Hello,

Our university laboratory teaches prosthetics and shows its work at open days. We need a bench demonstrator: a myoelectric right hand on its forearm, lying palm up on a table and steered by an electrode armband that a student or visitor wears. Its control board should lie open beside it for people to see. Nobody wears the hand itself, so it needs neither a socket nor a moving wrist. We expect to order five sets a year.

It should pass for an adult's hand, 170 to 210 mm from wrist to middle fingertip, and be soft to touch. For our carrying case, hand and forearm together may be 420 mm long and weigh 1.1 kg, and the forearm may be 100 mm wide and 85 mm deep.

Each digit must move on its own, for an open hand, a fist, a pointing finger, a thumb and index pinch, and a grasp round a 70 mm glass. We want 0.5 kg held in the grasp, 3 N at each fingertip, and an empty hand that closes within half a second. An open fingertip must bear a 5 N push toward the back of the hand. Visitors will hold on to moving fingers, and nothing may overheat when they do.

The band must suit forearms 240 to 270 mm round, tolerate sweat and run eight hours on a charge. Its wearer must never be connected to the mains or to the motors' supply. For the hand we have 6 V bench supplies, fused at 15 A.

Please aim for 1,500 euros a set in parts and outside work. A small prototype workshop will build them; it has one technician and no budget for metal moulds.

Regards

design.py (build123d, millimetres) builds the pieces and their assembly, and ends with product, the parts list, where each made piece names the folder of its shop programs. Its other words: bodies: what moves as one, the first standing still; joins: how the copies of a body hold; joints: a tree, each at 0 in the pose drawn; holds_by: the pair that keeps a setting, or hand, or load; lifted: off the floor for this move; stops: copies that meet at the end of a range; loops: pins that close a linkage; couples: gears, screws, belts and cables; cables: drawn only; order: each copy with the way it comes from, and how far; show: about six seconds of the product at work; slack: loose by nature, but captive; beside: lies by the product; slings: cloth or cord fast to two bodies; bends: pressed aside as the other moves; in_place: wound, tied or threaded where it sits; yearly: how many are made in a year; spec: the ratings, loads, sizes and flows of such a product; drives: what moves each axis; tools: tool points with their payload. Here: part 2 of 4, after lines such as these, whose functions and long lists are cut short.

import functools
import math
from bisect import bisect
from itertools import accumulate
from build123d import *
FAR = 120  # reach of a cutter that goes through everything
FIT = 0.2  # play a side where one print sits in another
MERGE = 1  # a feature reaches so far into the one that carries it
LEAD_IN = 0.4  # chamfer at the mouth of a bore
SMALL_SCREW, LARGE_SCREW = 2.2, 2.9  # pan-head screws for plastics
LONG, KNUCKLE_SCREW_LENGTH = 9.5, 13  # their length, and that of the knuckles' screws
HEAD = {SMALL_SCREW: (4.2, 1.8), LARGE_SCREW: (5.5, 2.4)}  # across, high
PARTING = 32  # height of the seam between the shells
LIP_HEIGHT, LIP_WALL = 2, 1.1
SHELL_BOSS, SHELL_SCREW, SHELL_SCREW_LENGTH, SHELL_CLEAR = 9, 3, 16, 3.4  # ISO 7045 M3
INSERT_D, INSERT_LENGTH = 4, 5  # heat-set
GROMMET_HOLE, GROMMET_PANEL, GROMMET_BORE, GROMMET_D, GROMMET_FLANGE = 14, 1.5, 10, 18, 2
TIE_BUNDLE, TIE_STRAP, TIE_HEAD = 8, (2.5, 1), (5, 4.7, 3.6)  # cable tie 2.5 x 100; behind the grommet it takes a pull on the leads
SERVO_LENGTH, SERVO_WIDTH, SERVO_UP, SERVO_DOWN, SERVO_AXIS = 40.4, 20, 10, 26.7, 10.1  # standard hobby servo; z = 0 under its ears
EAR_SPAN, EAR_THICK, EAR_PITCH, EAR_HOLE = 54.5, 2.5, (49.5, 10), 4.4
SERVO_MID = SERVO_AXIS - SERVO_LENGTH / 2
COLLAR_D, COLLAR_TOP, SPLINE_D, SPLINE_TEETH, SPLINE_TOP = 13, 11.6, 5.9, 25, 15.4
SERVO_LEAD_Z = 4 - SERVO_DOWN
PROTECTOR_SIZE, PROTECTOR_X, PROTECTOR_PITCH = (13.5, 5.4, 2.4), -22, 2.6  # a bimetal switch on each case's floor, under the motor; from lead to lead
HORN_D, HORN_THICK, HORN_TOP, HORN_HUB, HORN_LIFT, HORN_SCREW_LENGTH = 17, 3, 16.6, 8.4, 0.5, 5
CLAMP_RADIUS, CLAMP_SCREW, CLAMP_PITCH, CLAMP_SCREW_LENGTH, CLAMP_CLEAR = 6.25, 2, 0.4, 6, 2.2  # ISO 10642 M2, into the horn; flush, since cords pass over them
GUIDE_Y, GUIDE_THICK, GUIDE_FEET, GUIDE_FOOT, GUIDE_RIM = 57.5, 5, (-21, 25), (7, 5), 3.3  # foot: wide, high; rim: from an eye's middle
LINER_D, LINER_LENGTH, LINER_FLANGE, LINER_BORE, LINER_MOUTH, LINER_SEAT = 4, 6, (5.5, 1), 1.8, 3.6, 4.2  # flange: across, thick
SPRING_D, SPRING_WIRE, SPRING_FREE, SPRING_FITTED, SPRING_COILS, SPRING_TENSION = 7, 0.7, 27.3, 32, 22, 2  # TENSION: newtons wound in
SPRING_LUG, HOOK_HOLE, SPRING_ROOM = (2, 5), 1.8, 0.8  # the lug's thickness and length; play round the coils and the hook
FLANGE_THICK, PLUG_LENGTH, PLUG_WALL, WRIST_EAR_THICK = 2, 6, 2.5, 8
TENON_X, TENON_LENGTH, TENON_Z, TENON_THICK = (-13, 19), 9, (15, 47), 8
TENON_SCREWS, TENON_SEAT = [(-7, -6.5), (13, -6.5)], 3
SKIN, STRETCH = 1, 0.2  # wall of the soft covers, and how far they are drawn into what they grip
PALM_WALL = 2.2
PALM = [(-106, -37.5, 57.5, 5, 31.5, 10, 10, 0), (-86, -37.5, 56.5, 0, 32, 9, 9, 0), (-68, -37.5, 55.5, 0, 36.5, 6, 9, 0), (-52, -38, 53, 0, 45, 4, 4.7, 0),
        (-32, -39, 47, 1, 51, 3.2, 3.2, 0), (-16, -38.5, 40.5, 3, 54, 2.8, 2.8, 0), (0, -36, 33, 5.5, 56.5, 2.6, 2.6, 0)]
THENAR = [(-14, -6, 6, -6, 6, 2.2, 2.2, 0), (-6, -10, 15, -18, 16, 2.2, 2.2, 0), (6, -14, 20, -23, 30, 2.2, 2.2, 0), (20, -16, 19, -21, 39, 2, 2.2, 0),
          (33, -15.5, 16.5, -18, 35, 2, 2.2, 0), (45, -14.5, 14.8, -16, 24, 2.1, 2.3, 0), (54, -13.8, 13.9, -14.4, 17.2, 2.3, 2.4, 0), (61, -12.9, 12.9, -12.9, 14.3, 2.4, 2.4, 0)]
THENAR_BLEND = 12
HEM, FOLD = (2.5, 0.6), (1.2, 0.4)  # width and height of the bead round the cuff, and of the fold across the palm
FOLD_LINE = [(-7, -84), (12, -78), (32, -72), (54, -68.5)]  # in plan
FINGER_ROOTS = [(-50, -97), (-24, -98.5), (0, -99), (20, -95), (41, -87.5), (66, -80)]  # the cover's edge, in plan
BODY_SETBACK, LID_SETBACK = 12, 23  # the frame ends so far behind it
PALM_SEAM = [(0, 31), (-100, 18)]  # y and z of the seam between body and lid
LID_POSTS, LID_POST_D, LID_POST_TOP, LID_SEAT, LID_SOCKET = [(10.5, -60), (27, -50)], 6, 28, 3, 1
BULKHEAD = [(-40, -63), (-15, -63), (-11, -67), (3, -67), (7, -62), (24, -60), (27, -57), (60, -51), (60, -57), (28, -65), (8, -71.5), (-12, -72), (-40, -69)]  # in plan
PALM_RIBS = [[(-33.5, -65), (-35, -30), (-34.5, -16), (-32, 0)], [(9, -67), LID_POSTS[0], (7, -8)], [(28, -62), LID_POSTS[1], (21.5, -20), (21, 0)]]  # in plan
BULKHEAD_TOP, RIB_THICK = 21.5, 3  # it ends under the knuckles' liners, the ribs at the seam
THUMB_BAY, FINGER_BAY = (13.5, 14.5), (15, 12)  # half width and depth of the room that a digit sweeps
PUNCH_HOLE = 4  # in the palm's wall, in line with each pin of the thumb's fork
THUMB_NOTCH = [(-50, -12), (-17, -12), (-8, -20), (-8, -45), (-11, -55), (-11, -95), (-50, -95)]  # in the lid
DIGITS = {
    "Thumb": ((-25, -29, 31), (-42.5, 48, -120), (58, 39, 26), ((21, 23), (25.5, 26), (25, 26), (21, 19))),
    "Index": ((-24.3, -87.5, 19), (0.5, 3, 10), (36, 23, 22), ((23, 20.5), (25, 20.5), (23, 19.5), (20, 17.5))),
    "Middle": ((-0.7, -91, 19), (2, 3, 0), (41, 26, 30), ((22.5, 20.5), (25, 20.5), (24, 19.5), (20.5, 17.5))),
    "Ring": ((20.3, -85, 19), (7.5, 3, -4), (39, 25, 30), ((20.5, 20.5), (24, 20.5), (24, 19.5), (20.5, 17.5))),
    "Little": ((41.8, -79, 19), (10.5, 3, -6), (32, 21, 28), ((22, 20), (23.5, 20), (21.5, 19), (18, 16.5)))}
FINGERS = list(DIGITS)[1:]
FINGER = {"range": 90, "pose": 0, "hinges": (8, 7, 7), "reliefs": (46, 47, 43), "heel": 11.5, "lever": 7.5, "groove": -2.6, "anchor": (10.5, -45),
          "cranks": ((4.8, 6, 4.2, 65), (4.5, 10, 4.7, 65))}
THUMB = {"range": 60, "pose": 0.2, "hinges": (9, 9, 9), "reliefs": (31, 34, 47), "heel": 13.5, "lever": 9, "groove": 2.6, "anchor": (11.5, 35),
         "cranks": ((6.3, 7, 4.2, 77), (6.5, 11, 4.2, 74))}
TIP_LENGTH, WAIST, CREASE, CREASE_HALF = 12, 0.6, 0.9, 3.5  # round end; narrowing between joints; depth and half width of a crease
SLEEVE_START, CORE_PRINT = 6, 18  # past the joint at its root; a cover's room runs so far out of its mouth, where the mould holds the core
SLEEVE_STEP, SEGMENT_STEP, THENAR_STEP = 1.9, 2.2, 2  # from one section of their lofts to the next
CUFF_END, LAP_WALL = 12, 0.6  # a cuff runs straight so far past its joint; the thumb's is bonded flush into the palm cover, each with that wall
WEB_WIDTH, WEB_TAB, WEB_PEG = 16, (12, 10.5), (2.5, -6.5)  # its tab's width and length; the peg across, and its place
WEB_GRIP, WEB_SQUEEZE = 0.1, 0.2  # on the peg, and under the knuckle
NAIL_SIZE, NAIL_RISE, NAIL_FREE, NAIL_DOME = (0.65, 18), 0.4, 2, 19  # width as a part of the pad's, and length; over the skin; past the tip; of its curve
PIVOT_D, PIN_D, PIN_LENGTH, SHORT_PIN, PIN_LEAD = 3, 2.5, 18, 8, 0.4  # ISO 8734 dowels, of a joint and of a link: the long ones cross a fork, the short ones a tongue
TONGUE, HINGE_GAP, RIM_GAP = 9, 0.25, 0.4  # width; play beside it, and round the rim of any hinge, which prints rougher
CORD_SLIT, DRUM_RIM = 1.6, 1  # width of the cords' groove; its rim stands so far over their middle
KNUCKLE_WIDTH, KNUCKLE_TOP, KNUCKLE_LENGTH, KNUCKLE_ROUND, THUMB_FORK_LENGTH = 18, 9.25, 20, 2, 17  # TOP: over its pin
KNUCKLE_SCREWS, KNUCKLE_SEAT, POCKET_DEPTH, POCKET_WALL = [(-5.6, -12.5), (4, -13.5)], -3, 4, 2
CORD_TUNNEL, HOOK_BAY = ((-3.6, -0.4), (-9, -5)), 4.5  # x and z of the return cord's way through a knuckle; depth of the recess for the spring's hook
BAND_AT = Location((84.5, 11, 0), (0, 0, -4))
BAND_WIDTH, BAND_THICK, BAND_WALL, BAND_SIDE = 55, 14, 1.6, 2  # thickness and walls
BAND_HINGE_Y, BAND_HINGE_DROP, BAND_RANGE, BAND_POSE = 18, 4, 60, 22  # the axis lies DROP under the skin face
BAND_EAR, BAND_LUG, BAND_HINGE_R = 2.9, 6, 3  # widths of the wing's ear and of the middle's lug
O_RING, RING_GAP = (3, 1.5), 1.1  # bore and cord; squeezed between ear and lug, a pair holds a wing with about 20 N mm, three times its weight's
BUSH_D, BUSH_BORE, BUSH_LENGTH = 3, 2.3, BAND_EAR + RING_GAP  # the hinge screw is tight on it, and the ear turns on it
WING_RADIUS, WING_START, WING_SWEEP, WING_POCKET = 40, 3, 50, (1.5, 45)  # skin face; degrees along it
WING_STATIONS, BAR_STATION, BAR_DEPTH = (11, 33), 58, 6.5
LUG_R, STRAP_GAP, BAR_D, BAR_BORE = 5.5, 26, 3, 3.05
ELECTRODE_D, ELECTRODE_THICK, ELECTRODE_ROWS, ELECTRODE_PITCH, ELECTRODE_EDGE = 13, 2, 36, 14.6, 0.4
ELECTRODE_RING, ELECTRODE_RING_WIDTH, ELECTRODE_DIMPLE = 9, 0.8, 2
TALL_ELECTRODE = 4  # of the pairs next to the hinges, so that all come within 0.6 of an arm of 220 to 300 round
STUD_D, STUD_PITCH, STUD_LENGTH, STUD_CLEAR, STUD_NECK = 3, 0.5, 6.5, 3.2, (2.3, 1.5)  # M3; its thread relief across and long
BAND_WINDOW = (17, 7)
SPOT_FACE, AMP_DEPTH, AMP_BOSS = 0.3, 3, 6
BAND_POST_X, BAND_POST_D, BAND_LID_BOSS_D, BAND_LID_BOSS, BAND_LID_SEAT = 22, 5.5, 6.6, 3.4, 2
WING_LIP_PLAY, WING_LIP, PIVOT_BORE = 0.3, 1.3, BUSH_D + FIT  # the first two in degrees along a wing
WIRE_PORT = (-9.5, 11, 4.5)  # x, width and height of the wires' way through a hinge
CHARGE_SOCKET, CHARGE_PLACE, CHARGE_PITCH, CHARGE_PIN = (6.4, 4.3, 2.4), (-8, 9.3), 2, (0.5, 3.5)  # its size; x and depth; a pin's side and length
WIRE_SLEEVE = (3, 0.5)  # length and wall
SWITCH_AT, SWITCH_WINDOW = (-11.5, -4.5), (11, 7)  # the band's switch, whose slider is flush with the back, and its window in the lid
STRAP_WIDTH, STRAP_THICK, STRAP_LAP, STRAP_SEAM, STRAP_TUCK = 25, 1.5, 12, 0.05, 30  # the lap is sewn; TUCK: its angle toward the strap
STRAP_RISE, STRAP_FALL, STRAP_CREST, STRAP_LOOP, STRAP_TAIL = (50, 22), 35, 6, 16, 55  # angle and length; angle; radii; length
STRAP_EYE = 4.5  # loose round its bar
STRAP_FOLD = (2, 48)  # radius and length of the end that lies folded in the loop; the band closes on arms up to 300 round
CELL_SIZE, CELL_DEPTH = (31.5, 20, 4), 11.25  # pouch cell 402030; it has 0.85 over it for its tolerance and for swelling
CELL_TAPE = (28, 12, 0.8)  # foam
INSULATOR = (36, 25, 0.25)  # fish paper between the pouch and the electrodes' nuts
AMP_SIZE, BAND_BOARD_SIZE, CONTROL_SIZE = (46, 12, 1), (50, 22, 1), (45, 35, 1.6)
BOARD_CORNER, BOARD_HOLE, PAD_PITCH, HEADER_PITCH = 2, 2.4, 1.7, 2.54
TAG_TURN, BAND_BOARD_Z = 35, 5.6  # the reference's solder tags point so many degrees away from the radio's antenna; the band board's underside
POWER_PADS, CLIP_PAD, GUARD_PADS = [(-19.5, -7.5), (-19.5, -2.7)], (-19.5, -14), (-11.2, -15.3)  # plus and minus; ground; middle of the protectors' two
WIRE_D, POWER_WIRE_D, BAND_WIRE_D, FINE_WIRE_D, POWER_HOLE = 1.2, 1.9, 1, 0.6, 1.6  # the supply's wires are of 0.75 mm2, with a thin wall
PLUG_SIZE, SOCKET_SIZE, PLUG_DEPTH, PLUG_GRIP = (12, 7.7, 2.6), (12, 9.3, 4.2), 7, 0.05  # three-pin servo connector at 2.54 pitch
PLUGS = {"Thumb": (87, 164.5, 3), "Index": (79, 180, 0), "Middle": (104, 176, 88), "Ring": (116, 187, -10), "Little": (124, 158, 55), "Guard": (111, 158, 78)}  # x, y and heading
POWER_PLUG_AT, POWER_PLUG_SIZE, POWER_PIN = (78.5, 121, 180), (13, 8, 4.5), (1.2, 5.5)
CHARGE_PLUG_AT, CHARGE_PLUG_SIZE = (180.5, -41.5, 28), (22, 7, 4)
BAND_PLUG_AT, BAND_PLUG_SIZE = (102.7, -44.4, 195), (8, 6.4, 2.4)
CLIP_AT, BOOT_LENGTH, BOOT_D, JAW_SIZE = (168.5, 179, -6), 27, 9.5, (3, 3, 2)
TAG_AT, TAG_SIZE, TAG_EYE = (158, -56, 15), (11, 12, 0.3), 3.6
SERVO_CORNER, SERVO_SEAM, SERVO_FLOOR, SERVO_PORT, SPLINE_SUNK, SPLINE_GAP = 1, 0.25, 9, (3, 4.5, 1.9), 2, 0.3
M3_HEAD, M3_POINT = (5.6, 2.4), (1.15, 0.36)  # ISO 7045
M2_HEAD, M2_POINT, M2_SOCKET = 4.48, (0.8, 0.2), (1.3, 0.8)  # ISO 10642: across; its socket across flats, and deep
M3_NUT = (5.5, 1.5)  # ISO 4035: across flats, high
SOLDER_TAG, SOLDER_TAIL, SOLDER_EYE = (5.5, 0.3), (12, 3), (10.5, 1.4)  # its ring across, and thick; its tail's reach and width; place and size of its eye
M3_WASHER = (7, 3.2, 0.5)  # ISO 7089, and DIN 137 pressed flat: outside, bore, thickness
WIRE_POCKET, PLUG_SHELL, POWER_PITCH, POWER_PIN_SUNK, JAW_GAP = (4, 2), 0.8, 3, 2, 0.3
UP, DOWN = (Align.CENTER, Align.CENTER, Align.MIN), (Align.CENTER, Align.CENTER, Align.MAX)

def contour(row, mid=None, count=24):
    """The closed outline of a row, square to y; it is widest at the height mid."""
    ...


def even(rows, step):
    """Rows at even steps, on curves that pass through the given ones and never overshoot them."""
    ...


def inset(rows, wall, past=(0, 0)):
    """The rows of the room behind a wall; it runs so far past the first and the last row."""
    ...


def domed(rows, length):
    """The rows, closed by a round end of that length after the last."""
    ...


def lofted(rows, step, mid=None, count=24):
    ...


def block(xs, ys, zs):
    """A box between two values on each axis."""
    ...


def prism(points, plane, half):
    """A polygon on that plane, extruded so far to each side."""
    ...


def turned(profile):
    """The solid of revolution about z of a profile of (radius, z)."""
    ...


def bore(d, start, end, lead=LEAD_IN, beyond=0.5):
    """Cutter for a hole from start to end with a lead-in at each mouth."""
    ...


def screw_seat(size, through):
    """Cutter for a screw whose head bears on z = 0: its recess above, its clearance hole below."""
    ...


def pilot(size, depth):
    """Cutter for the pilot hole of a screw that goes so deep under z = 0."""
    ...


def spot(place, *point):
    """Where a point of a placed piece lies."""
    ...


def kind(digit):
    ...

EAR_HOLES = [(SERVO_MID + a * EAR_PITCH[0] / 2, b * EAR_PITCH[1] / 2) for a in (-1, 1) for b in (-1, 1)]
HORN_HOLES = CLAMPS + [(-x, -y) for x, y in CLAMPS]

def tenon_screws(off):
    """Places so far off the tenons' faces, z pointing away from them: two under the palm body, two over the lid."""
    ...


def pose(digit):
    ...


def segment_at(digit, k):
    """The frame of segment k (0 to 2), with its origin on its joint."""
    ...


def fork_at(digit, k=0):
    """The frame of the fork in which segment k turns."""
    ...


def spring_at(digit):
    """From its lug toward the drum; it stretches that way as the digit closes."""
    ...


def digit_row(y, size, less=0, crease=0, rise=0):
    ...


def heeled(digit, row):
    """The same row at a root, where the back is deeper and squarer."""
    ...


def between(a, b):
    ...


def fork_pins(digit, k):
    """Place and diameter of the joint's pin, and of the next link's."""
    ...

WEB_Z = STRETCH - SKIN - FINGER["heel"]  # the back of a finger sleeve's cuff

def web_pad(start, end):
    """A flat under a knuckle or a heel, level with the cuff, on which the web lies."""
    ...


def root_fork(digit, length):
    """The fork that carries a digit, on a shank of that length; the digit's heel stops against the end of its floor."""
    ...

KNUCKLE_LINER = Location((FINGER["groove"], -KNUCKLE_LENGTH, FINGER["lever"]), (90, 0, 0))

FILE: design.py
def make_knuckle():
    """Its liner leads the flexor square onto the drum; the return cord passes under it through a tunnel. A pad underneath clamps the web."""
    x, lever, seat, (across, high) = FINGER["groove"], FINGER["lever"], LINER_LENGTH - LINER_FLANGE[1], CORD_TUNNEL
    coil = SPRING_D / 2 + SPRING_ROOM
    with BuildPart() as knuckle:
        add(root_fork("Index", KNUCKLE_LENGTH))
        add(web_pad(-WEB_TAB[1], 0))
        with Locations((0, WEB_PEG[1], WEB_Z)):
            Cylinder(WEB_PEG[0] / 2, SKIN - WEB_SQUEEZE, align=DOWN)
        with Locations(KNUCKLE_LINER):
            Cylinder(GUIDE_RIM, seat, align=DOWN)
            add(bore(LINER_SEAT, (0, 0, 0), (0, 0, -seat), LEAD_IN / 2), mode=Mode.SUBTRACT)
        add(block((x - GUIDE_RIM, x + GUIDE_RIM), (seat - KNUCKLE_LENGTH, -FINGER["hinges"][0]), (lever - GUIDE_RIM, FAR)), mode=Mode.SUBTRACT)
        add(block(across, (-KNUCKLE_LENGTH, -lever), high), mode=Mode.SUBTRACT)
        add(block((x - coil, x + coil), (-KNUCKLE_LENGTH, HOOK_BAY - KNUCKLE_LENGTH), (-FAR, coil - lever + MERGE / 2)), mode=Mode.SUBTRACT)
        with Locations(*[(x, y, KNUCKLE_SEAT) for x, y in KNUCKLE_SCREWS]):
            add(screw_seat(SMALL_SCREW, FINGER["heel"]), mode=Mode.SUBTRACT)
    return knuckle.part


# ================================================================ soft covers
def sleeve_root(digit):
    """The segment on which a sleeve begins; the ball of the thumb is under the palm cover."""
    return 1 if digit == "Thumb" else 0


def sleeve_pad(digit):
    """Where a sleeve's round end begins, and the slope of its last segment."""
    lengths = DIGITS[digit][2]
    return sum(lengths[sleeve_root(digit):]) - TIP_LENGTH, math.tan(math.radians(pose(digit)[2]))


def cuff_row(digit, y, wall=0):
    """The section of a sleeve's straight cuff, or of what lies so far inside it."""
    row = digit_row(y, DIGITS[digit][3][sleeve_root(digit)], WAIST / 4)
    return thinned(heeled(digit, row) if digit in FINGERS else row, wall)


def thinned(row, wall):
    return (row[0], *(v + wall * s for v, s in zip(row[1:5], (1, -1, 1, -1))), *row[5:])


@functools.cache
def sleeve_body(digit, wall=0):
    """A sleeve's outside, or its room: fuller at each joint, where it creases on the pad side."""
    _, _, lengths, sizes = DIGITS[digit]
    first, (pad, slope) = sleeve_root(digit), sleeve_pad(digit)
    joints = [0, *accumulate(lengths[first:2])]
    narrower = 2 * LAP_WALL - SKIN if wall and digit == "Thumb" else 0
    rows = [cuff_row(digit, y, narrower) for y in (SLEEVE_START - CORE_PRINT * bool(wall), CUFF_END)]
    for k, (before, y) in enumerate(zip(joints, joints[1:]), first + 1):
        last = k == 2
        rows += [digit_row((before + y) / 2, between(sizes[k - 1], sizes[k]), WAIST)] * bool(before)
        rows += [digit_row(y - 2 * CREASE_HALF, sizes[k], WAIST), digit_row(y - CREASE_HALF, sizes[k], WAIST / 4, CREASE * (not last)),
                 digit_row(y, sizes[k], 0, CREASE * last), digit_row(y + CREASE_HALF, sizes[k], WAIST / 4, CREASE * (not last), slope * CREASE_HALF * last)]
        if not last:
            rows.append(digit_row(y + 2 * CREASE_HALF, sizes[k], WAIST))
    rows.append(digit_row(pad, sizes[3], rise=slope * (pad - joints[-1])))
    rows = domed([thinned(row, wall) for row in rows], TIP_LENGTH - wall)
    return lofted([(y, x0, x1, z0 + lift, z1 + lift, *rest) for y, x0, x1, z0, z1, *rest in rows for lift in [slope * max(y - pad, 0)]], SLEEVE_STEP)


def half_lap():
    """The outside of the thumb sleeve's cuff, on which the palm cover ends."""
    return Solid.extrude(Face(contour(cuff_row("Thumb", SLEEVE_START, LAP_WALL))), (0, CUFF_END + MERGE - SLEEVE_START, 0))


def nail(digit):
    """An oval on the back of the tip, which curves less than the tip and so ends in a free edge."""
    _, _, lengths, (*_, joint, size) = DIGITS[digit]
    (pad, slope), (width, length), grown = sleeve_pad(digit), NAIL_SIZE, [side + 2 * NAIL_RISE for side in size]
    rise, root = slope * (lengths[2] - TIP_LENGTH), [side + 2 * NAIL_RISE for side in joint]
    with BuildPart() as plate:
        with BuildSketch(Plane.XY.offset(rise - size[1] / 4)):
            with Locations((0, pad + TIP_LENGTH + NAIL_FREE - length / 2)):
                SlotOverall(length, width * size[0], rotation=90)
        extrude(amount=-size[1])
        add(lofted(domed([digit_row(pad + TIP_LENGTH - lengths[2], root), digit_row(pad, grown, rise=rise)], NAIL_DOME), 2.5), mode=Mode.INTERSECT)
    return plate.part


def sleeve_outside(digit):
    with BuildPart() as outside:
        add(sleeve_body(digit))
        if digit == "Thumb":
            split(bisect_by=Plane.XZ.offset(-CUFF_END), keep=Keep.BOTTOM)
            add(half_lap())
        add(nail(digit))
    return outside.part


def sleeve(digit):
    with BuildPart() as skin:
        add(sleeve_outside(digit))
        add(sleeve_body(digit, SKIN), mode=Mode.SUBTRACT)
    return skin.part


def make_thumb_sleeve():
    # moulded apart from the palm cover, so that both come off their cores, then bonded into one skin with it
    return sleeve("Thumb")


def make_index_sleeve():
    return sleeve("Index")


def make_middle_sleeve():
    return sleeve("Middle")


def make_ring_sleeve():
    return sleeve("Ring")


def make_little_sleeve():
    return sleeve("Little")


def make_knuckle_web():
    """It lies along y, with its inner face on z = 0."""
    (width, length), (peg, place) = WEB_TAB, WEB_PEG
    with BuildPart() as web:
        with BuildSketch():
            with Locations((0, (CUFF_END - length) / 2)):
                RectangleRounded(width, CUFF_END + length, MERGE)
            with Locations((0, CUFF_END / 2)):
                RectangleRounded(WEB_WIDTH, CUFF_END, MERGE)
            with Locations((0, place)):
                Circle((peg - WEB_GRIP) / 2, mode=Mode.SUBTRACT)
        extrude(amount=-SKIN)
    return web.part


@functools.cache
def palm(wall=0):
    """The palm cover's outside, or what lies so far inside it; both ends are open."""
    return lofted(inset(PALM, wall, (wall, wall)), 8, count=36)


@functools.cache
def palm_and_thenar(wall=0):
    """The palm with the ball of the thumb blended into it; that ends on the thumb sleeve's cuff."""
    ball = [segment_at("Thumb", 0) * contour(row, 0) for row in even(inset(THENAR, wall, (-wall, 0)), THENAR_STEP)]
    cuff = [segment_at("Thumb", 1) * contour(cuff_row("Thumb", y, wall)) for y in range(SLEEVE_START, CUFF_END + 1, THENAR_STEP)]
    whole = palm(wall).fuse(Solid.make_loft(ball + cuff)).solid()
    one, other = whole.faces().filter_by(GeomType.BSPLINE)
    return whole.fillet(THENAR_BLEND + wall, [edge for edge in one.edges() if any(edge.is_same(e) for e in other.edges())])


def beyond_roots(setback=0):
    """All that lies on the fingers' side of the cover's edge, moved back so far."""
    with BuildPart() as beyond:
        with BuildSketch(Plane.XY.offset(-MERGE)):
            with BuildLine():
                edge = Spline(*[(x, y + setback) for x, y in FINGER_ROOTS])
                Polyline(edge @ 1, (FINGER_ROOTS[-1][0], -FAR), (FINGER_ROOTS[0][0], -FAR), edge @ 0)
            make_face()
        extrude(amount=PARTING + POCKET_DEPTH * 3)
    return beyond.part


def cover_outside():
    with BuildPart() as fold:
        with BuildSketch(Plane.XY.offset(PALM_SEAM[1][1])):
            with BuildLine():
                Spline(*FOLD_LINE)
            trace(line_width=FOLD[0])
        extrude(amount=PARTING)
        add(palm(-FOLD[1]), mode=Mode.INTERSECT)
    cuff, behind = inset(PALM, -HEM[1])[-1], inset(PALM, -HEM[1])[-2]
    hem = [cuff, [a + (b - a) * HEM[0] / (cuff[0] - behind[0]) for a, b in zip(cuff, behind)]]
    with BuildPart() as outside:
        add(palm_and_thenar())
        add(fold.part)
        add(Solid.make_loft([contour(row, count=36) for row in hem]))
        add(beyond_roots(), mode=Mode.SUBTRACT)
    return outside.part


def make_palm_cover():
    with BuildPart() as cover:
        add(cover_outside())
        add(palm_and_thenar(SKIN), mode=Mode.SUBTRACT)
        add(segment_at("Thumb", 1) * half_lap(), mode=Mode.SUBTRACT)
    return cover.part


# ================================================================ palm frame
def palm_half(side):
    """All that lies above (1) or below (-1) the palm's seam, ahead of the wrist flange."""
    (y0, z0), (y1, z1) = PALM_SEAM
    return prism([(y0 - FLANGE_THICK, z0), (y1, z1), (y1, side * FAR), (y0 - FLANGE_THICK, side * FAR)], Plane.YZ, FAR)


def tenon_pad(z, side):
    return block((TENON_X[0] - POCKET_WALL, TENON_X[1] + POCKET_WALL), (0, -FLANGE_THICK - TENON_LENGTH - POCKET_WALL), (z, z + side * PARTING))


def knuckle_screws():
    return [fork_at(finger) * Pos(x, y, KNUCKLE_SEAT) for finger in FINGERS for x, y in KNUCKLE_SCREWS]


def thumb_bay():
    """The room that the thumb's first segment sweeps."""
    (half, depth), reach, sweep = THUMB_BAY, DIGITS["Thumb"][2][0], THUMB["range"]
    closed = [Vector(0, y, depth).rotate(Axis.X, sweep) for y in (reach, depth / 2)]
    return fork_at("Thumb") * prism([(-MERGE / 2, -depth), (reach, -depth), (reach, depth), *[(p.Y, p.Z) for p in closed], (-MERGE / 2, depth)], Plane.YZ, half)


def spring_lug():
    """A post behind the spring, whose round eye reaches into the hook."""
    thick, length = SPRING_LUG
    with BuildPart() as lug:
        add(block((-thick / 2, thick / 2), (-PARTING, length / 2), (-length, -SPRING_WIRE / 2)))
        add(block((-thick / 2, thick / 2), (-PARTING, -length / 2), (-length, 0)))
        with Locations((0, 0, -SPRING_WIRE / 2)):
            Cylinder(length / 2, thick, rotation=(0, 90, 0))
    return lug.part


def spring_room(digit):
    """Cutter for a spring at full stretch, and for its hook on both sides of the lug and through it."""
    thick, coil = SPRING_LUG[0], SPRING_D / 2 + SPRING_ROOM
    travel = kind(digit)["lever"] * math.radians(kind(digit)["range"] - pose(digit)[0])
    with BuildPart() as room:
        with Locations((0, 0, -HOOK_HOLE)):
            Cylinder(coil, HOOK_HOLE + SPRING_FITTED + travel + 2 * SPRING_ROOM, align=UP)
        add(spring_lug(), mode=Mode.SUBTRACT)
        with Locations((0, 0, -SPRING_WIRE / 2)):
            Cylinder(HOOK_HOLE / 2, 2 * thick, rotation=(0, 90, 0))
    return spring_at(digit) * room.part


def palm_ribs():
    with BuildPart() as ribs:
        with BuildSketch():
            Polygon(*BULKHEAD, align=None)
        extrude(amount=BULKHEAD_TOP)
        with BuildSketch():
            for start, end in (span for rib in PALM_RIBS for span in zip(rib, rib[1:])):
                SlotCenterPoint(between(start, end), end, RIB_THICK)
        extrude(amount=PARTING)
    return ribs.part


def make_palm_body():
    """The back of the hand: a ribbed tray with a pocket for each knuckle ahead of its bulkhead, the thumb's fork, a lug for each spring, and seats for wrist block and lid."""
    half, swing, floor = KNUCKLE_WIDTH / 2, FINGER_BAY[0], -FINGER["heel"]
    frame, thumb, channel = palm(SKIN - STRETCH), fork_at("Thumb"), WEB_TAB[0] / 2 + FIT
    with BuildPart() as room:
        add(palm(SKIN + PALM_WALL))
        add(tenon_pad(TENON_Z[0], -1), mode=Mode.SUBTRACT)
        for finger in FINGERS:
            add(fork_at(finger) * block((-swing, swing), (-KNUCKLE_LENGTH - POCKET_WALL, KNUCKLE_LENGTH), (-PARTING, floor + POCKET_DEPTH)), mode=Mode.SUBTRACT)
        add(palm_ribs(), mode=Mode.SUBTRACT)
        foot = half - KNUCKLE_ROUND
        add(thumb * block((-foot, foot), (-FAR / 2, MERGE - THUMB_FORK_LENGTH), (-foot, foot)), mode=Mode.SUBTRACT)  # foot of the thumb's fork
        for digit in DIGITS:
            add(spring_at(digit) * spring_lug(), mode=Mode.SUBTRACT)
        with Locations(*LID_POSTS):
            Cylinder(LID_POST_D / 2, FAR, mode=Mode.SUBTRACT)
    with BuildPart() as body:
        add(frame)
        add(palm_half(-1), mode=Mode.INTERSECT)
        add(beyond_roots(BODY_SETBACK), mode=Mode.SUBTRACT)
        add(room.part, mode=Mode.SUBTRACT)
        for finger in FINGERS:
            with Locations(fork_at(finger)):
                add(block((-half - FIT, half + FIT), (-KNUCKLE_LENGTH, 0), (floor, PARTING)), mode=Mode.SUBTRACT)
                add(block((-swing, swing), (-FINGER_BAY[1], KNUCKLE_LENGTH), (floor + POCKET_DEPTH / 2, PARTING)), mode=Mode.SUBTRACT)  # the finger's swing
                add(block((-swing, swing), (-MERGE, KNUCKLE_LENGTH), (-PARTING, PARTING)), mode=Mode.SUBTRACT)
                add(block((-channel, channel), (-WEB_TAB[1] - FIT, 0), (WEB_Z - SKIN + WEB_SQUEEZE, 0)), mode=Mode.SUBTRACT)  # for the web's tab
        with Locations(*[place * Pos(0, 0, floor - KNUCKLE_SEAT) for place in knuckle_screws()]):
            add(pilot(SMALL_SCREW, KNUCKLE_SCREW_LENGTH), mode=Mode.SUBTRACT)  # right through
        add(thumb_bay(), mode=Mode.SUBTRACT)
        add(thumb * root_fork("Thumb", THUMB_FORK_LENGTH))
        add(thumb * block((THUMB["groove"] - CORD_SLIT, THUMB["groove"] + CORD_SLIT), (MERGE - THUMB_FORK_LENGTH, -THUMB["lever"]), (-THUMB_BAY[1], THUMB_BAY[1])), mode=Mode.SUBTRACT)  # way for its cords
        for point, _ in fork_pins("Thumb", 0):
            add(thumb * Pos(point) * band_disc(PUNCH_HOLE / 2, (-FAR / 4, -half)), mode=Mode.SUBTRACT)
        add(block((TENON_X[0] - FIT, TENON_X[1] + FIT), (0, -FLANGE_THICK - TENON_LENGTH - FIT), TENON_Z), mode=Mode.SUBTRACT)
        for digit in DIGITS:
            add(spring_room(digit), mode=Mode.SUBTRACT)
        with Locations(*[(x, y, LID_POST_TOP) for x, y in LID_POSTS]):
            Cylinder(LID_POST_D / 2, LID_POST_TOP / 2, align=DOWN)
            add(pilot(SMALL_SCREW, LONG - LID_SEAT), mode=Mode.SUBTRACT)
        with Locations(*tenon_screws(TENON_SEAT)[:2]):
            add(screw_seat(LARGE_SCREW, TENON_SEAT), mode=Mode.SUBTRACT)
    return body.part


def make_palm_lid():
    with BuildPart() as room:
        add(palm(SKIN + PALM_WALL))
        add(tenon_pad(TENON_Z[1], 1), mode=Mode.SUBTRACT)
        with Locations(*[(x, y, LID_POST_TOP - LID_SOCKET) for x, y in LID_POSTS]):
            Cylinder(LID_POST_D / 2 + FIT + LIP_WALL, FAR, align=UP, mode=Mode.SUBTRACT)
    with BuildPart() as lid:
        add(palm(SKIN - STRETCH))
        add(palm_half(1), mode=Mode.INTERSECT)
        add(beyond_roots(LID_SETBACK), mode=Mode.SUBTRACT)
        add(room.part, mode=Mode.SUBTRACT)
        add(prism(THUMB_NOTCH, Plane.XY, FAR), mode=Mode.SUBTRACT)
        with Locations(*[(x, y, LID_POST_TOP) for x, y in LID_POSTS]):
            Cylinder(LID_POST_D / 2 + FIT, 2 * LID_SOCKET, align=DOWN, mode=Mode.SUBTRACT)  # locates on the body's post
            with Locations((0, 0, LID_SEAT)):
                add(screw_seat(SMALL_SCREW, LID_SEAT), mode=Mode.SUBTRACT)
        with Locations(*tenon_screws(TENON_SEAT)[2:]):
            add(screw_seat(LARGE_SCREW, TENON_SEAT), mode=Mode.SUBTRACT)
    return lid.part


# ================================================================ armband
HINGE_Z = BAND_THICK - BAND_HINGE_DROP
EAR_X = BAND_WIDTH / 2 - BAND_EAR  # inner face of a wing's ear
LUG_X = (EAR_X - RING_GAP - BAND_LUG, EAR_X - RING_GAP)
ROWS = [(-ELECTRODE_ROWS / 2, 0), (ELECTRODE_ROWS / 2, 0)]
BAND_POSTS = [(-BAND_POST_X, 0), (BAND_POST_X, 0)]
POST_STATION = sum(WING_STATIONS) / 2
HINGES = [Rot(0, 0, turn) * Pos(0, BAND_HINGE_Y, HINGE_Z) for turn in (0, 180)]  # far, near
WINGS = [BAND_AT * hinge * Rot(BAND_POSE, 0, 0) for hinge in HINGES]


def on_wing(angle, depth=0):
    """A frame so many degrees along a wing and so deep under its skin face, with z toward the skin."""
    return Pos(0, WING_START, BAND_HINGE_DROP + WING_RADIUS) * Rot(angle, 0, 0) * Pos(0, 0, -WING_RADIUS - depth)


def wing_point(angle, depth):
    point = on_wing(angle, depth).position
    return point.Y, point.Z


def wing_sector(angles, depths, half):
    start, end = angles
    arcs = [Edge.make_three_point_arc(*[spot(on_wing(a, depth), -half, 0, 0) for a in (start, (start + end) / 2, end)]) for depth in depths]
    ends = [Edge.make_line(arcs[0] @ t, arcs[1] @ t) for t in (0, 1)]
    return Solid.extrude(Face(Wire(arcs + ends)), (2 * half, 0, 0))


def band_relief(side):
    """All that lies beyond a segment's hinged end: the square backs meet when the band is flat, the bevels when it is curled."""
    slant = BAND_THICK * math.tan(math.radians(BAND_RANGE / 2))
    return prism([(0, -BAND_THICK), (0, 0), (-side * slant, BAND_THICK), (side * BAND_THICK, BAND_THICK), (side * BAND_THICK, -BAND_THICK)], Plane.YZ, BAND_WIDTH)


def band_disc(radius, xs):
    return Solid.make_cylinder(radius, abs(xs[1] - xs[0]), Plane.YZ.offset(min(xs)))


def wire_port(x):
    _, width, height = WIRE_PORT
    return block((x - width / 2, x + width / 2), (-2 * BAND_HINGE_R, 2 * BAND_HINGE_R), (-height, 0))


MIDDLE_STATIONS = [Pos(0, side * ELECTRODE_PITCH / 2, BAND_THICK) * Rot(0, 0, 90 - 90 * side) for side in (-1, 1)]
WING_SEATS = [on_wing(angle, SPOT_FACE) for angle in WING_STATIONS]
# the seat of each pair of electrodes: two in the middle, of which the first is the reference, two on the far wing, two on the near one
STATIONS = [BAND_AT * seat for seat in MIDDLE_STATIONS] + [wing * seat for wing in WINGS for seat in WING_SEATS]
TALL_STATIONS, LOW_STATIONS = (2, 4), (0, 1, 3, 5)


def band_pocket(less=0):
    with BuildSketch() as pocket:
        RectangleRounded(BAND_WIDTH - 2 * (BAND_SIDE + less), 2 * (BAND_HINGE_Y - BAND_HINGE_DROP - less), BAND_HINGE_R - less)
    return pocket.sketch


def make_band_middle():
    board_top = BAND_BOARD_Z + BAND_BOARD_SIZE[2]
    with BuildPart() as housing:
        with Locations((0, 0, BAND_WALL)):
            Box(BAND_WIDTH, 2 * BAND_HINGE_Y, BAND_THICK - BAND_WALL, align=UP)
        chamfer(housing.faces().sort_by(Axis.Z)[-1].edges().filter_by(Axis.Y), LEAD_IN)
        extrude(band_pocket(), BAND_THICK - BAND_WALL, mode=Mode.SUBTRACT)
        with Locations(*HINGES):
            add(band_relief(1), mode=Mode.SUBTRACT)
            add(wire_port(WIRE_PORT[0]), mode=Mode.SUBTRACT)
            for side in (-1, 1):
                add(band_disc(BAND_HINGE_R, [side * x for x in LUG_X]))
                add(band_disc(BAND_HINGE_R + RIM_GAP, (side * LUG_X[1], side * BAND_WIDTH)), mode=Mode.SUBTRACT)
                add(Location((side * LUG_X[1], 0, 0), (0, side * 90, 0)) * pilot(SMALL_SCREW, LONG - BAND_EAR - RING_GAP), mode=Mode.SUBTRACT)
        for seat in MIDDLE_STATIONS:
            with Locations(seat):
                with Locations(*ROWS):
                    Cylinder(AMP_BOSS / 2, AMP_DEPTH, align=DOWN)
                    Cylinder(STUD_CLEAR / 2, AMP_DEPTH, align=DOWN, mode=Mode.SUBTRACT)
        for x, _ in BAND_POSTS:
            with Locations((x, 0, board_top)):
                Cylinder(BAND_POST_D / 2, BAND_THICK - BAND_WALL - board_top, align=UP)
            add(block((x, math.copysign(BAND_WIDTH / 2 - BAND_SIDE, x)), (-BAND_POST_D / 2, BAND_POST_D / 2), (board_top, BAND_THICK - BAND_WALL)))
            add(Location((x, 0, board_top), (180, 0, 0)) * pilot(SMALL_SCREW, LONG + BAND_LID_SEAT - board_top), mode=Mode.SUBTRACT)
    return housing.part


def make_middle_lid():
    """Its two bosses press the band board against the housing's posts."""
    with BuildPart() as lid:
        Box(BAND_WIDTH, 2 * BAND_HINGE_Y, BAND_WALL, align=UP)
        chamfer(lid.faces().sort_by(Axis.Z)[0].edges().filter_by(Axis.Y), LEAD_IN)
        with BuildSketch(Plane.XY.offset(BAND_WALL)):
            add(band_pocket(FIT))
            add(band_pocket(FIT + LIP_WALL), mode=Mode.SUBTRACT)
        extrude(amount=LIP_WALL)
        with Locations(*BAND_POSTS):
            Cylinder(BAND_LID_BOSS_D / 2, BAND_BOARD_Z, align=UP)
        with Locations(*[Location((x, y, BAND_LID_SEAT), (180, 0, 0)) for x, y in BAND_POSTS]):
            add(screw_seat(SMALL_SCREW, BAND_BOARD_Z), mode=Mode.SUBTRACT)
        with BuildSketch(Plane.XY.offset(BAND_WALL)):
            with Locations(SWITCH_AT):
                RectangleRounded(*SWITCH_WINDOW, MERGE)
        extrude(amount=-BAND_WALL, taper=-35, mode=Mode.SUBTRACT)  # dished for a fingertip
    return lid.part


def wing_screws(depth):
    """The places of a wing lid's two screws at that depth, z pointing out of the band's back."""
    return [on_wing(POST_STATION, depth) * Location((x, y, 0), (180, 0, 0)) for x, y in BAND_POSTS]

def make_band_wing():
    """A curved outer segment: two pairs of electrodes with a window each, and lugs for the strap's bar."""
    back, half, post = BAND_THICK - BAND_WALL, BAND_WIDTH / 2, BAND_THICK - BAND_LID_BOSS
    with BuildPart() as wing:
        add(wing_sector((-WING_STATIONS[0], WING_SWEEP), (0, back), half))
        add(band_relief(-1), mode=Mode.SUBTRACT)
        for x in (-half, STRAP_GAP / 2):
            with BuildSketch(Plane.YZ.offset(x)):
                Polygon(wing_point(WING_SWEEP, 0), wing_point(WING_SWEEP, back),
                        wing_point(BAR_STATION, BAR_DEPTH + LUG_R), wing_point(BAR_STATION, BAR_DEPTH - LUG_R), align=None)
                with Locations(wing_point(BAR_STATION, BAR_DEPTH)):
                    Circle(LUG_R)
            extrude(amount=half - STRAP_GAP / 2)
        add(wing_sector(WING_POCKET, (BAND_WALL, BAND_THICK), half - BAND_SIDE), mode=Mode.SUBTRACT)
        add(wire_port(WIRE_PORT[0]), mode=Mode.SUBTRACT)
        for side in (-1, 1):
            add(band_disc(BAND_HINGE_R + RIM_GAP, (side * (LUG_X[0] - HINGE_GAP), side * EAR_X)), mode=Mode.SUBTRACT)
            add(band_disc(BAND_HINGE_R, (side * EAR_X, side * half)))
            add(band_disc(PIVOT_BORE / 2, (side * EAR_X, side * half)), mode=Mode.SUBTRACT)
        for seat in WING_SEATS:
            with Locations(seat):
                Box(*BAND_WINDOW, 2 * AMP_DEPTH, mode=Mode.SUBTRACT)
                with Locations(*ROWS):
                    Cylinder(AMP_BOSS / 2, AMP_DEPTH, align=DOWN)
                    Cylinder(ELECTRODE_D / 2 + FIT, ELECTRODE_THICK, align=UP, mode=Mode.SUBTRACT)
                    Cylinder(STUD_CLEAR / 2, AMP_DEPTH, align=DOWN, mode=Mode.SUBTRACT)
        with Locations(*wing_screws(post)):
            Cylinder(BAND_POST_D / 2, post - BAND_WALL / 2, align=DOWN)
            add(pilot(SMALL_SCREW, LONG + BAND_LID_SEAT - BAND_LID_BOSS), mode=Mode.SUBTRACT)
        add(on_wing(BAR_STATION, BAR_DEPTH) * bore(BAR_BORE, (-half, 0, 0), (half, 0, 0)), mode=Mode.SUBTRACT)
        with Locations(CHARGE_SOCKET_AT):
            Box(CHARGE_SOCKET[0] + FIT / 2, 3 * CHARGE_SOCKET[1], CHARGE_SOCKET[2] + FIT / 2, mode=Mode.SUBTRACT)
    return wing.part


CHARGE_SOCKET_AT = on_wing(WING_SWEEP, CHARGE_PLACE[1]) * Pos(CHARGE_PLACE[0], 0, 0)  # its mouth faces +y
CELL_AT = on_wing(POST_STATION, CELL_DEPTH)


def make_wing_lid():
    back, half = BAND_THICK - BAND_WALL, BAND_WIDTH / 2
    lip = (WING_POCKET[0] + WING_LIP_PLAY, WING_POCKET[1] - WING_LIP_PLAY)
    with BuildPart() as lid:
        add(wing_sector(lip, (back - LIP_WALL, BAND_THICK - MERGE), half - BAND_SIDE - FIT))
        add(wing_sector((lip[0] + WING_LIP, lip[1] - WING_LIP), (0, BAND_THICK), half - BAND_SIDE - FIT - LIP_WALL), mode=Mode.SUBTRACT)
        add(wing_sector((-WING_STATIONS[0], WING_SWEEP), (back, BAND_THICK), half))
        add(band_relief(-1), mode=Mode.SUBTRACT)
        chamfer(lid.edges().filter_by(Axis.X).sort_by(Axis.Y)[-2:], 1.5 * LEAD_IN)
        with Locations(CELL_AT * Pos(0, 0, -CELL_TAPE[2])):
            Box(*CELL_TAPE[:2], MERGE, align=DOWN)  # flat bed for the cell's tape
        with Locations(*wing_screws(BAND_THICK - BAND_LID_BOSS)):
            Cylinder(BAND_LID_BOSS_D / 2, BAND_LID_BOSS - MERGE, align=UP)
        with Locations(*wing_screws(BAND_THICK - BAND_LID_SEAT)):
            add(screw_seat(SMALL_SCREW, BAND_LID_BOSS), mode=Mode.SUBTRACT)
    return lid.part


def stud_electrode(top):
    """A disc of that thickness with a ring groove and a dimple, on an M3 stud; z = 0 is its seat."""
    r, (neck, neck_length) = ELECTRODE_D / 2, STUD_NECK
    ring, half = ELECTRODE_RING / 2, ELECTRODE_RING_WIDTH / 2
    with BuildPart() as electrode:
        with BuildSketch(Plane.XZ):
            Polygon((0, -STUD_LENGTH), (STUD_D / 2 - ELECTRODE_EDGE, -STUD_LENGTH), (STUD_D / 2, ELECTRODE_EDGE - STUD_LENGTH), (STUD_D / 2, -neck_length), (neck / 2, -neck_length),
                    (neck / 2, 0), (r, 0), (r, top - ELECTRODE_EDGE), (r - ELECTRODE_EDGE, top), (ring + half, top), (ring, top - half), (ring - half, top),
                    (ELECTRODE_DIMPLE / 2, top), (0, top - ELECTRODE_DIMPLE / 2), align=None)
        revolve(axis=Axis.Z)
    return electrode.part


def make_electrode():
    return stud_electrode(ELECTRODE_THICK)


def make_tall_electrode():
    return stud_electrode(TALL_ELECTRODE)


def make_hinge_bush():
    return ring(BUSH_D, BUSH_BORE, BUSH_LENGTH)


def make_strap_bar():
    with BuildPart() as bar:
        Cylinder(BAR_D / 2, BAND_WIDTH, align=UP)
        chamfer(bar.edges().filter_by(GeomType.CIRCLE), LEAD_IN)
    return bar.part


BAR_CENTRE = spot(HINGES[0] * Rot(BAND_POSE, 0, 0) * on_wing(BAR_STATION, BAR_DEPTH), 0, 0, 0)
STRAP_AT = BAND_AT * Pos(BAR_CENTRE)


def strap_run():
    """The strap from its lapped end: (straight length, then bend to the left in degrees, its inner radius)."""
    (rise, rise_length), t = STRAP_RISE, STRAP_THICK
    eye, tuck = STRAP_EYE / 2 + t / 2, math.radians(STRAP_TUCK)
    jog = (2 * eye - t - STRAP_SEAM - (eye + 1.5 * t) * (1 - math.cos(tuck))) / math.sin(tuck)
    up, down = math.radians(rise), math.radians(STRAP_FALL)
    crest = BAR_CENTRE.Z + eye * math.cos(up) + rise_length * math.sin(up) + (STRAP_CREST + t / 2) * (math.cos(down) - math.cos(up))
    fall = (crest - t / 2 - (STRAP_LOOP + t / 2) * (1 + math.cos(down))) / math.sin(down)
    return [(STRAP_LAP, STRAP_TUCK, t), (jog, -180 - STRAP_TUCK, STRAP_EYE / 2),
            (rise_length, -rise - STRAP_FALL, STRAP_CREST), (fall, STRAP_FALL - 180, STRAP_LOOP), (STRAP_TAIL, -180, STRAP_FOLD[0]), (STRAP_FOLD[1], 0, 0)]


def strap_start():
    """Where the lapped end's middle line begins, from the bar's centre, and its heading."""
    (lap, _, _), (jog, _, _), *_ = strap_run()
    eye, tuck = STRAP_EYE / 2 + STRAP_THICK / 2, math.radians(STRAP_TUCK)
    along = lap + (eye + 1.5 * STRAP_THICK) * math.sin(tuck) + jog * math.cos(tuck)
    return Vector(along, eye - STRAP_THICK - STRAP_SEAM).rotate(Axis.Z, STRAP_RISE[0]), STRAP_RISE[0] + 180


def make_strap():
    point, heading = strap_start()
    with BuildPart() as strap:
        with BuildSketch(Plane.YZ):
            with BuildLine():
                for length, angle, radius in strap_run():
                    ahead = Vector(1, 0).rotate(Axis.Z, heading)
                    point = Line(point, point + ahead * length) @ 1
                    if angle:
                        point, heading = JernArc(point, ahead, radius + STRAP_THICK / 2, angle) @ 1, heading + angle
            trace(line_width=STRAP_THICK)
        extrude(amount=STRAP_WIDTH / 2, both=True)
    return strap.part


# ================================================================ boards
def make_amplifier_board():
    with BuildPart() as board:
        with BuildSketch():
            SlotOverall(*AMP_SIZE[:2])
            with Locations(*ROWS):
                Circle(STUD_CLEAR / 2, mode=Mode.SUBTRACT)
        extrude(amount=AMP_SIZE[2])
    return board.part


def make_band_board():
    with BuildPart() as board:
        with BuildSketch():
            RectangleRounded(*BAND_BOARD_SIZE[:2], BOARD_CORNER)
            with Locations(*BAND_POSTS):
                Circle(BOARD_HOLE / 2, mode=Mode.SUBTRACT)
        extrude(amount=BAND_BOARD_SIZE[2])
    return board.part


def make_control_board():
    with BuildPart() as board:
        with BuildSketch():
            RectangleRounded(*CONTROL_SIZE[:2], BOARD_CORNER / 2)
            with Locations(*POWER_PADS):
                Circle(POWER_HOLE / 2, mode=Mode.SUBTRACT)
        extrude(amount=CONTROL_SIZE[2])
    return board.part


# the underside of what each pair of nuts clamps: the reference's two tags, then the amplifiers
AMPS = [station * Pos(0, 0, -AMP_DEPTH - (AMP_SIZE[2] if k else SOLDER_TAG[1])) for k, station in enumerate(STATIONS)]
SOLDER_TAGS = [AMPS[0] * Location((x, y, 0), (0, 0, turn)) for (x, y), turn in zip(ROWS, (-TAG_TURN, 180 + TAG_TURN))]
BAND_BOARD_AT = BAND_AT * Pos(0, 0, BAND_BOARD_Z)


# ================================================================ bought pieces
def make_servo_case():
    with BuildPart() as case:
        with Locations((SERVO_MID, 0, -SERVO_DOWN)):
            Box(SERVO_LENGTH, SERVO_WIDTH, SERVO_UP + SERVO_DOWN, align=UP)
        fillet(case.edges().filter_by(Axis.Z), SERVO_CORNER)
        for z in (SERVO_UP / 2, SERVO_FLOOR - SERVO_DOWN):  # seams between lid, middle and floor
            with BuildSketch(Plane.XY.offset(z)):
                with Locations((SERVO_MID, 0)):
                    Rectangle(SERVO_LENGTH + MERGE, SERVO_WIDTH + MERGE)
                    Rectangle(SERVO_LENGTH - 2 * SERVO_SEAM, SERVO_WIDTH - 2 * SERVO_SEAM, mode=Mode.SUBTRACT)
            extrude(amount=SERVO_SEAM, mode=Mode.SUBTRACT)
        with BuildSketch():
            with Locations((SERVO_MID, 0)):
                RectangleRounded(EAR_SPAN, SERVO_WIDTH, 1.5 * SERVO_CORNER)
            with Locations(*EAR_HOLES):
                Circle(EAR_HOLE / 2, mode=Mode.SUBTRACT)
        extrude(amount=EAR_THICK)
        Cylinder(COLLAR_D / 2, COLLAR_TOP, align=UP)
        with Locations((-0.6 * COLLAR_D, 0, 0)):
            Cylinder(SERVO_WIDTH / 4, COLLAR_TOP, align=UP)
        with Locations((0, 0, COLLAR_TOP)):
            Hole(SPLINE_D / 2 + FIT, SPLINE_SUNK)
        with Locations((SERVO_AXIS, 0, SERVO_LEAD_Z)):
            Box(*SERVO_PORT, mode=Mode.SUBTRACT)  # where the lead comes out
    return case.part


def make_protector():
    """Its face lies on z = 0, and both leads leave toward +x."""
    with BuildPart() as protector:
        Box(*PROTECTOR_SIZE, align=DOWN)
        fillet(protector.edges().filter_by(Axis.X), PROTECTOR_SIZE[2] / 4)
    return protector.part


def spline_gaps(width):
    with BuildPart() as gaps:
        with Locations((0, 0, SPLINE_TOP)):
            with PolarLocations(SPLINE_D / 2, SPLINE_TEETH):
                Box(2 * width, width, SPLINE_TOP - COLLAR_TOP - LEAD_IN, align=DOWN)
    return gaps.part


def make_servo_output():
    with BuildPart() as output:
        with Locations((0, 0, SPLINE_TOP)):
            Cylinder(SPLINE_D / 2, SPLINE_TOP - COLLAR_TOP + SPLINE_SUNK, align=DOWN)
            Hole(SHELL_SCREW / 2, HORN_SCREW_LENGTH)
        add(spline_gaps(SPLINE_GAP), mode=Mode.SUBTRACT)
    return output.part


def make_servo_horn():
    with BuildPart() as horn:
        with Locations((0, 0, HORN_TOP)):
            Cylinder(HORN_D / 2, HORN_THICK, align=DOWN)
            Cylinder(HORN_HUB / 2, HORN_TOP - COLLAR_TOP - HORN_LIFT, align=DOWN)
            Hole(STUD_CLEAR / 2)
            with Locations(*HORN_HOLES):
                Hole(CLAMP_SCREW / 2)
        Cylinder(SPLINE_D / 2, SPLINE_TOP, align=UP, mode=Mode.SUBTRACT)
        add(spline_gaps(0.93 * SPLINE_GAP).intersect(block((-FAR, FAR), (-FAR, FAR), (COLLAR_TOP + HORN_LIFT, FAR))))
    return horn.part


def pan_screw(d, length, head, point):
    """A cross-recessed pan head on z = 0; point: the radius and length of its tip."""
    r, high = head[0] / 2, head[1]
    with BuildPart() as screw:
        add(turned([(0, -length), (point[0], -length), (d / 2, point[1] - length), (d / 2, 0), (r, 0), (r, high * 0.55), (r * 0.65, high), (0, high)]))
        with Locations(Pos(0, 0, high), Location((0, 0, high), (0, 0, 90))):
            Box(r, r / 4, high / 2, align=DOWN, mode=Mode.SUBTRACT)
    return screw.part


def tapping_screw(d, length):
    return pan_screw(d, length, HEAD[d], (d / 10, 0.8 * d))


def make_large_screw():
    return tapping_screw(LARGE_SCREW, LONG)


def make_frame_screw():
    return tapping_screw(SMALL_SCREW, LONG)


def make_knuckle_screw():
    return tapping_screw(SMALL_SCREW, KNUCKLE_SCREW_LENGTH)


def make_clamp_screw():
    """Countersunk; its top face lies on z = 0."""
    r, head, (point, lead), (flats, deep) = CLAMP_SCREW / 2, M2_HEAD / 2, M2_POINT, M2_SOCKET
    with BuildPart() as screw:
        add(turned([(0, -CLAMP_SCREW_LENGTH), (point, -CLAMP_SCREW_LENGTH), (r, lead - CLAMP_SCREW_LENGTH), (r, r - head), (head, 0), (0, 0)]))
        with BuildSketch():
            RegularPolygon(flats / 2, 6, major_radius=False)
        extrude(amount=-deep, mode=Mode.SUBTRACT)
    return screw.part


def make_shell_screw():
    return pan_screw(SHELL_SCREW, SHELL_SCREW_LENGTH, M3_HEAD, M3_POINT)


def make_horn_screw():
    return pan_screw(SHELL_SCREW, HORN_SCREW_LENGTH, M3_HEAD, M3_POINT)


def ring(outside, inside, thick, align=UP):
    with BuildPart() as part:
        Cylinder(outside / 2, thick, align=align)
        Cylinder(inside / 2, thick, align=align, mode=Mode.SUBTRACT)
    return part.part


def make_insert():
    return ring(INSERT_D, SHELL_SCREW, INSERT_LENGTH, DOWN)


def make_ear_washer():
    return ring(*M3_WASHER)


def make_electrode_washer():
    """A wave washer: it keeps the nut tight, and its contact sound, as the plastic under it settles."""
    return ring(*M3_WASHER)


def make_solder_tag():
    (across, thick), (reach, width), (place, eye) = SOLDER_TAG, SOLDER_TAIL, SOLDER_EYE
    with BuildPart() as tag:
        with BuildSketch():
            Circle(across / 2)
            with Locations((reach / 2, 0)):
                SlotOverall(reach, width)
            Circle(STUD_CLEAR / 2, mode=Mode.SUBTRACT)
            with Locations((place, 0)):
                Circle(eye / 2, mode=Mode.SUBTRACT)
        extrude(amount=thick)
    return tag.part


def make_friction_ring():
    with BuildPart() as o_ring:
        Torus(sum(O_RING) / 2, O_RING[1] / 2)
    return o_ring.part


def make_wire_sleeve():
    """Pressed flat round the wires of one hinge, which run along y and slide in it; it keeps them from chafing on the housing."""
    _, width, height = WIRE_PORT
    length, wall = WIRE_SLEEVE
    with BuildPart() as tube:
        with BuildSketch(Plane.XZ):
            RectangleRounded(width, height, 2 * wall)
            RectangleRounded(width - 2 * wall, height - 2 * wall, wall, mode=Mode.SUBTRACT)
        extrude(amount=length)
    return tube.part


def make_electrode_nut():
    with BuildPart() as nut:
        with BuildSketch():
            RegularPolygon(M3_NUT[0] / 2, 6, major_radius=False)
            Circle(STUD_D / 2, mode=Mode.SUBTRACT)
        extrude(amount=M3_NUT[1])
    return nut.part


def dowel(d, length):
    """Its lead, which goes in first, lies on z = 0."""
    with BuildPart() as pin:
        with Locations((0, 0, PIN_LEAD)):
            Cylinder(d / 2, length - PIN_LEAD, align=UP)
        fillet(pin.edges().sort_by(Axis.Z)[-1], 0.08 * d)
        Cone(d / 2 - PIN_LEAD * math.tan(math.radians(15)), d / 2, PIN_LEAD, align=UP)
    return pin.part


def make_joint_pin():
    return dowel(PIVOT_D, PIN_LENGTH)


def make_link_pin():
    return dowel(PIN_D, PIN_LENGTH)


def make_tongue_pin():
    return dowel(PIN_D, SHORT_PIN)


def make_liner():
    (flange, top), r, mouth = LINER_FLANGE, LINER_D / 2, LINER_MOUTH / 2
    end = top - LINER_LENGTH
    with BuildPart() as liner:
        with BuildSketch(Plane.XZ):
            with BuildLine():
                ThreePointArc((mouth, top), (LINER_BORE / 2, (top + end) / 2), (mouth, end))
                Polyline((mouth, end), (r, end), (r, 0), (flange / 2, 0), (flange / 2, top), (mouth, top))
            make_face()
        revolve(axis=Axis.Z)
    return liner.part


def make_cable_tie():
    """Closed round a bundle that runs along z, its tail cut flush."""
    r, (width, thick), (long, wide, high) = TIE_BUNDLE / 2, TIE_STRAP, TIE_HEAD
    with BuildPart() as tie:
        with BuildSketch():
            Circle(r + thick)
            Rectangle(r + thick, r + thick, align=(Align.MIN, Align.MAX))
            Circle(r, mode=Mode.SUBTRACT)
        extrude(amount=width / 2, both=True)
        with Locations((r + thick / 2, -r - high / 2, 0)):
            Box(long, high, wide)
    return tie.part


def make_grommet():
    with BuildPart() as grommet:
        with Locations((0, 0, GROMMET_FLANGE / 2), (0, 0, -GROMMET_PANEL - GROMMET_FLANGE / 2)):
            Cylinder(GROMMET_D / 2, GROMMET_FLANGE)
        fillet(grommet.edges().filter_by(GeomType.CIRCLE), 0.4 * GROMMET_FLANGE)
        Cylinder(GROMMET_HOLE / 2, GROMMET_PANEL, align=DOWN)
        Cylinder(GROMMET_BORE / 2, FAR, mode=Mode.SUBTRACT)
    return grommet.part


def make_cell():
    with BuildPart() as cell:
        Box(*CELL_SIZE, align=UP)
        fillet(cell.edges().filter_by(Axis.X), 0.3 * CELL_SIZE[2])
    return cell.part


def make_cell_tape():
    with BuildPart() as tape:
        Box(*CELL_TAPE, align=DOWN)
    return tape.part


def make_insulator():
    with BuildPart() as guard:
        with BuildSketch():
            RectangleRounded(*INSULATOR[:2], MERGE)
        extrude(amount=INSULATOR[2])
    return guard.part


def housing(size, poles, pitch, pocket=WIRE_POCKET[1]):
    """A plug's body along +x from x = 0, lying on z = 0, with a pocket for each wire."""
    with BuildPart() as body:
        Box(*size, align=(Align.MIN, Align.CENTER, Align.MIN))
        chamfer(body.edges().filter_by(Axis.X), LEAD_IN)
        with Locations((0, 0, size[2] / 2)):
            with GridLocations(0, pitch, 1, poles):
                Box(WIRE_POCKET[0], pocket, pocket, mode=Mode.SUBTRACT)
    return body.part


def make_servo_plug():
    return housing(PLUG_SIZE, 3, HEADER_PITCH)


def make_harness_socket():
    with BuildPart() as socket:
        add(housing(SOCKET_SIZE, 3, HEADER_PITCH))
        with Locations((SOCKET_SIZE[0], 0, SOCKET_SIZE[2] / 2)):
            Box(2 * PLUG_DEPTH, PLUG_SIZE[1] - PLUG_GRIP, PLUG_SIZE[2] - PLUG_GRIP, mode=Mode.SUBTRACT)
    return socket.part


def make_power_plug():
    with BuildPart() as plug:
        add(housing(POWER_PLUG_SIZE, 2, POWER_PITCH))
        with Locations((POWER_PLUG_SIZE[0], 0, POWER_PLUG_SIZE[2] / 2)):
            with GridLocations(0, POWER_PITCH, 1, 2):
                Cylinder((POWER_PIN[0] - PLUG_GRIP) / 2, 2 * POWER_PIN_SUNK, rotation=(0, 90, 0), mode=Mode.SUBTRACT)
    return plug.part


def make_power_pin():
    with BuildPart() as pin:
        Cylinder(POWER_PIN[0] / 2, POWER_PIN[1] + POWER_PIN_SUNK, align=UP)
    return pin.part


def make_charge_plug():
    with BuildPart() as plug:
        add(housing(CHARGE_PLUG_SIZE, 2, HEADER_PITCH))
        with Locations((CHARGE_PLUG_SIZE[0], 0, CHARGE_PLUG_SIZE[2] / 2)):
            Box(CHARGE_PLUG_SIZE[0] / 2, CHARGE_PLUG_SIZE[1] - 2 * PLUG_SHELL, CHARGE_PLUG_SIZE[2] - 2 * PLUG_SHELL, mode=Mode.SUBTRACT)
    return plug.part


def make_band_plug():
    """With its three pins."""
    with BuildPart() as plug:
        add(housing(BAND_PLUG_SIZE, 3, CHARGE_PITCH, BAND_WIRE_D + FIT))
        with Locations((BAND_PLUG_SIZE[0], 0, BAND_PLUG_SIZE[2] / 2)):
            with GridLocations(0, CHARGE_PITCH, 1, 3):
                Box(2 * CHARGE_PIN[1], CHARGE_PIN[0], CHARGE_PIN[0])
    return plug.part


def make_charge_socket():
    with BuildPart() as socket:
        Box(*CHARGE_SOCKET, align=(Align.CENTER, Align.MAX, Align.CENTER))
        with GridLocations(CHARGE_PITCH, 0, 3, 1):
            Box(CHARGE_PIN[0] + FIT, 2 * CHARGE_PIN[1] + FIT, CHARGE_PIN[0] + FIT, mode=Mode.SUBTRACT)
    return socket.part


def make_clip_boot():
    r = BOOT_D / 2
    with BuildPart() as boot:
        with BuildSketch(Plane.XY):
            with BuildLine():
                side = Spline((0, r * 0.4), (BOOT_LENGTH * 0.3, r * 0.8), (BOOT_LENGTH * 0.8, r), (BOOT_LENGTH, r * 0.75))
                Polyline(side @ 1, (BOOT_LENGTH, 0), (2, 0), (2, WIRE_D * 0.7), (0, WIRE_D * 0.7), side @ 0)
            make_face()
        revolve(axis=Axis.X)
        with Locations((BOOT_LENGTH, 0, 0)):
            Box(BOOT_LENGTH, *JAW_SIZE[1:], mode=Mode.SUBTRACT)
    return boot.part


def make_clip_jaws():
    with BuildPart() as jaws:
        add(block((BOOT_LENGTH / 2, BOOT_LENGTH + JAW_SIZE[0]), (-JAW_SIZE[1] / 2, JAW_SIZE[1] / 2), (-JAW_SIZE[2] / 2, JAW_SIZE[2] / 2)))
        chamfer(jaws.faces().sort_by(Axis.X)[-1].edges().filter_by(Axis.Z), 2 * LEAD_IN)
        with Locations((BOOT_LENGTH + JAW_SIZE[0], 0, 0)):
            Box(2 * JAW_SIZE[0], FAR, JAW_GAP, mode=Mode.SUBTRACT)
    return jaws.part


def make_tag():
    """Tape folded round the leads, which run along x."""
    length, flag, thick = TAG_SIZE
    with BuildPart() as tag:
        Cylinder(TAG_EYE / 2 + thick, length, rotation=(0, 90, 0))
        Box(length, flag, 2 * thick, align=(Align.CENTER, Align.MAX, Align.CENTER))
        Cylinder(TAG_EYE / 2, length, rotation=(0, 90, 0), mode=Mode.SUBTRACT)
    return tag.part


def lying(x, y, heading, z=0):
    return Location((x, y, z), (0, 0, heading))


def plug_at(digit):
    return lying(*PLUGS[digit], (SOCKET_SIZE[2] - PLUG_SIZE[2]) / 2)


def socket_at(digit):
    return lying(*PLUGS[digit]) * Location((PLUG_SIZE[0] + SOCKET_SIZE[0] - PLUG_DEPTH, 0, 0), (0, 0, 180))
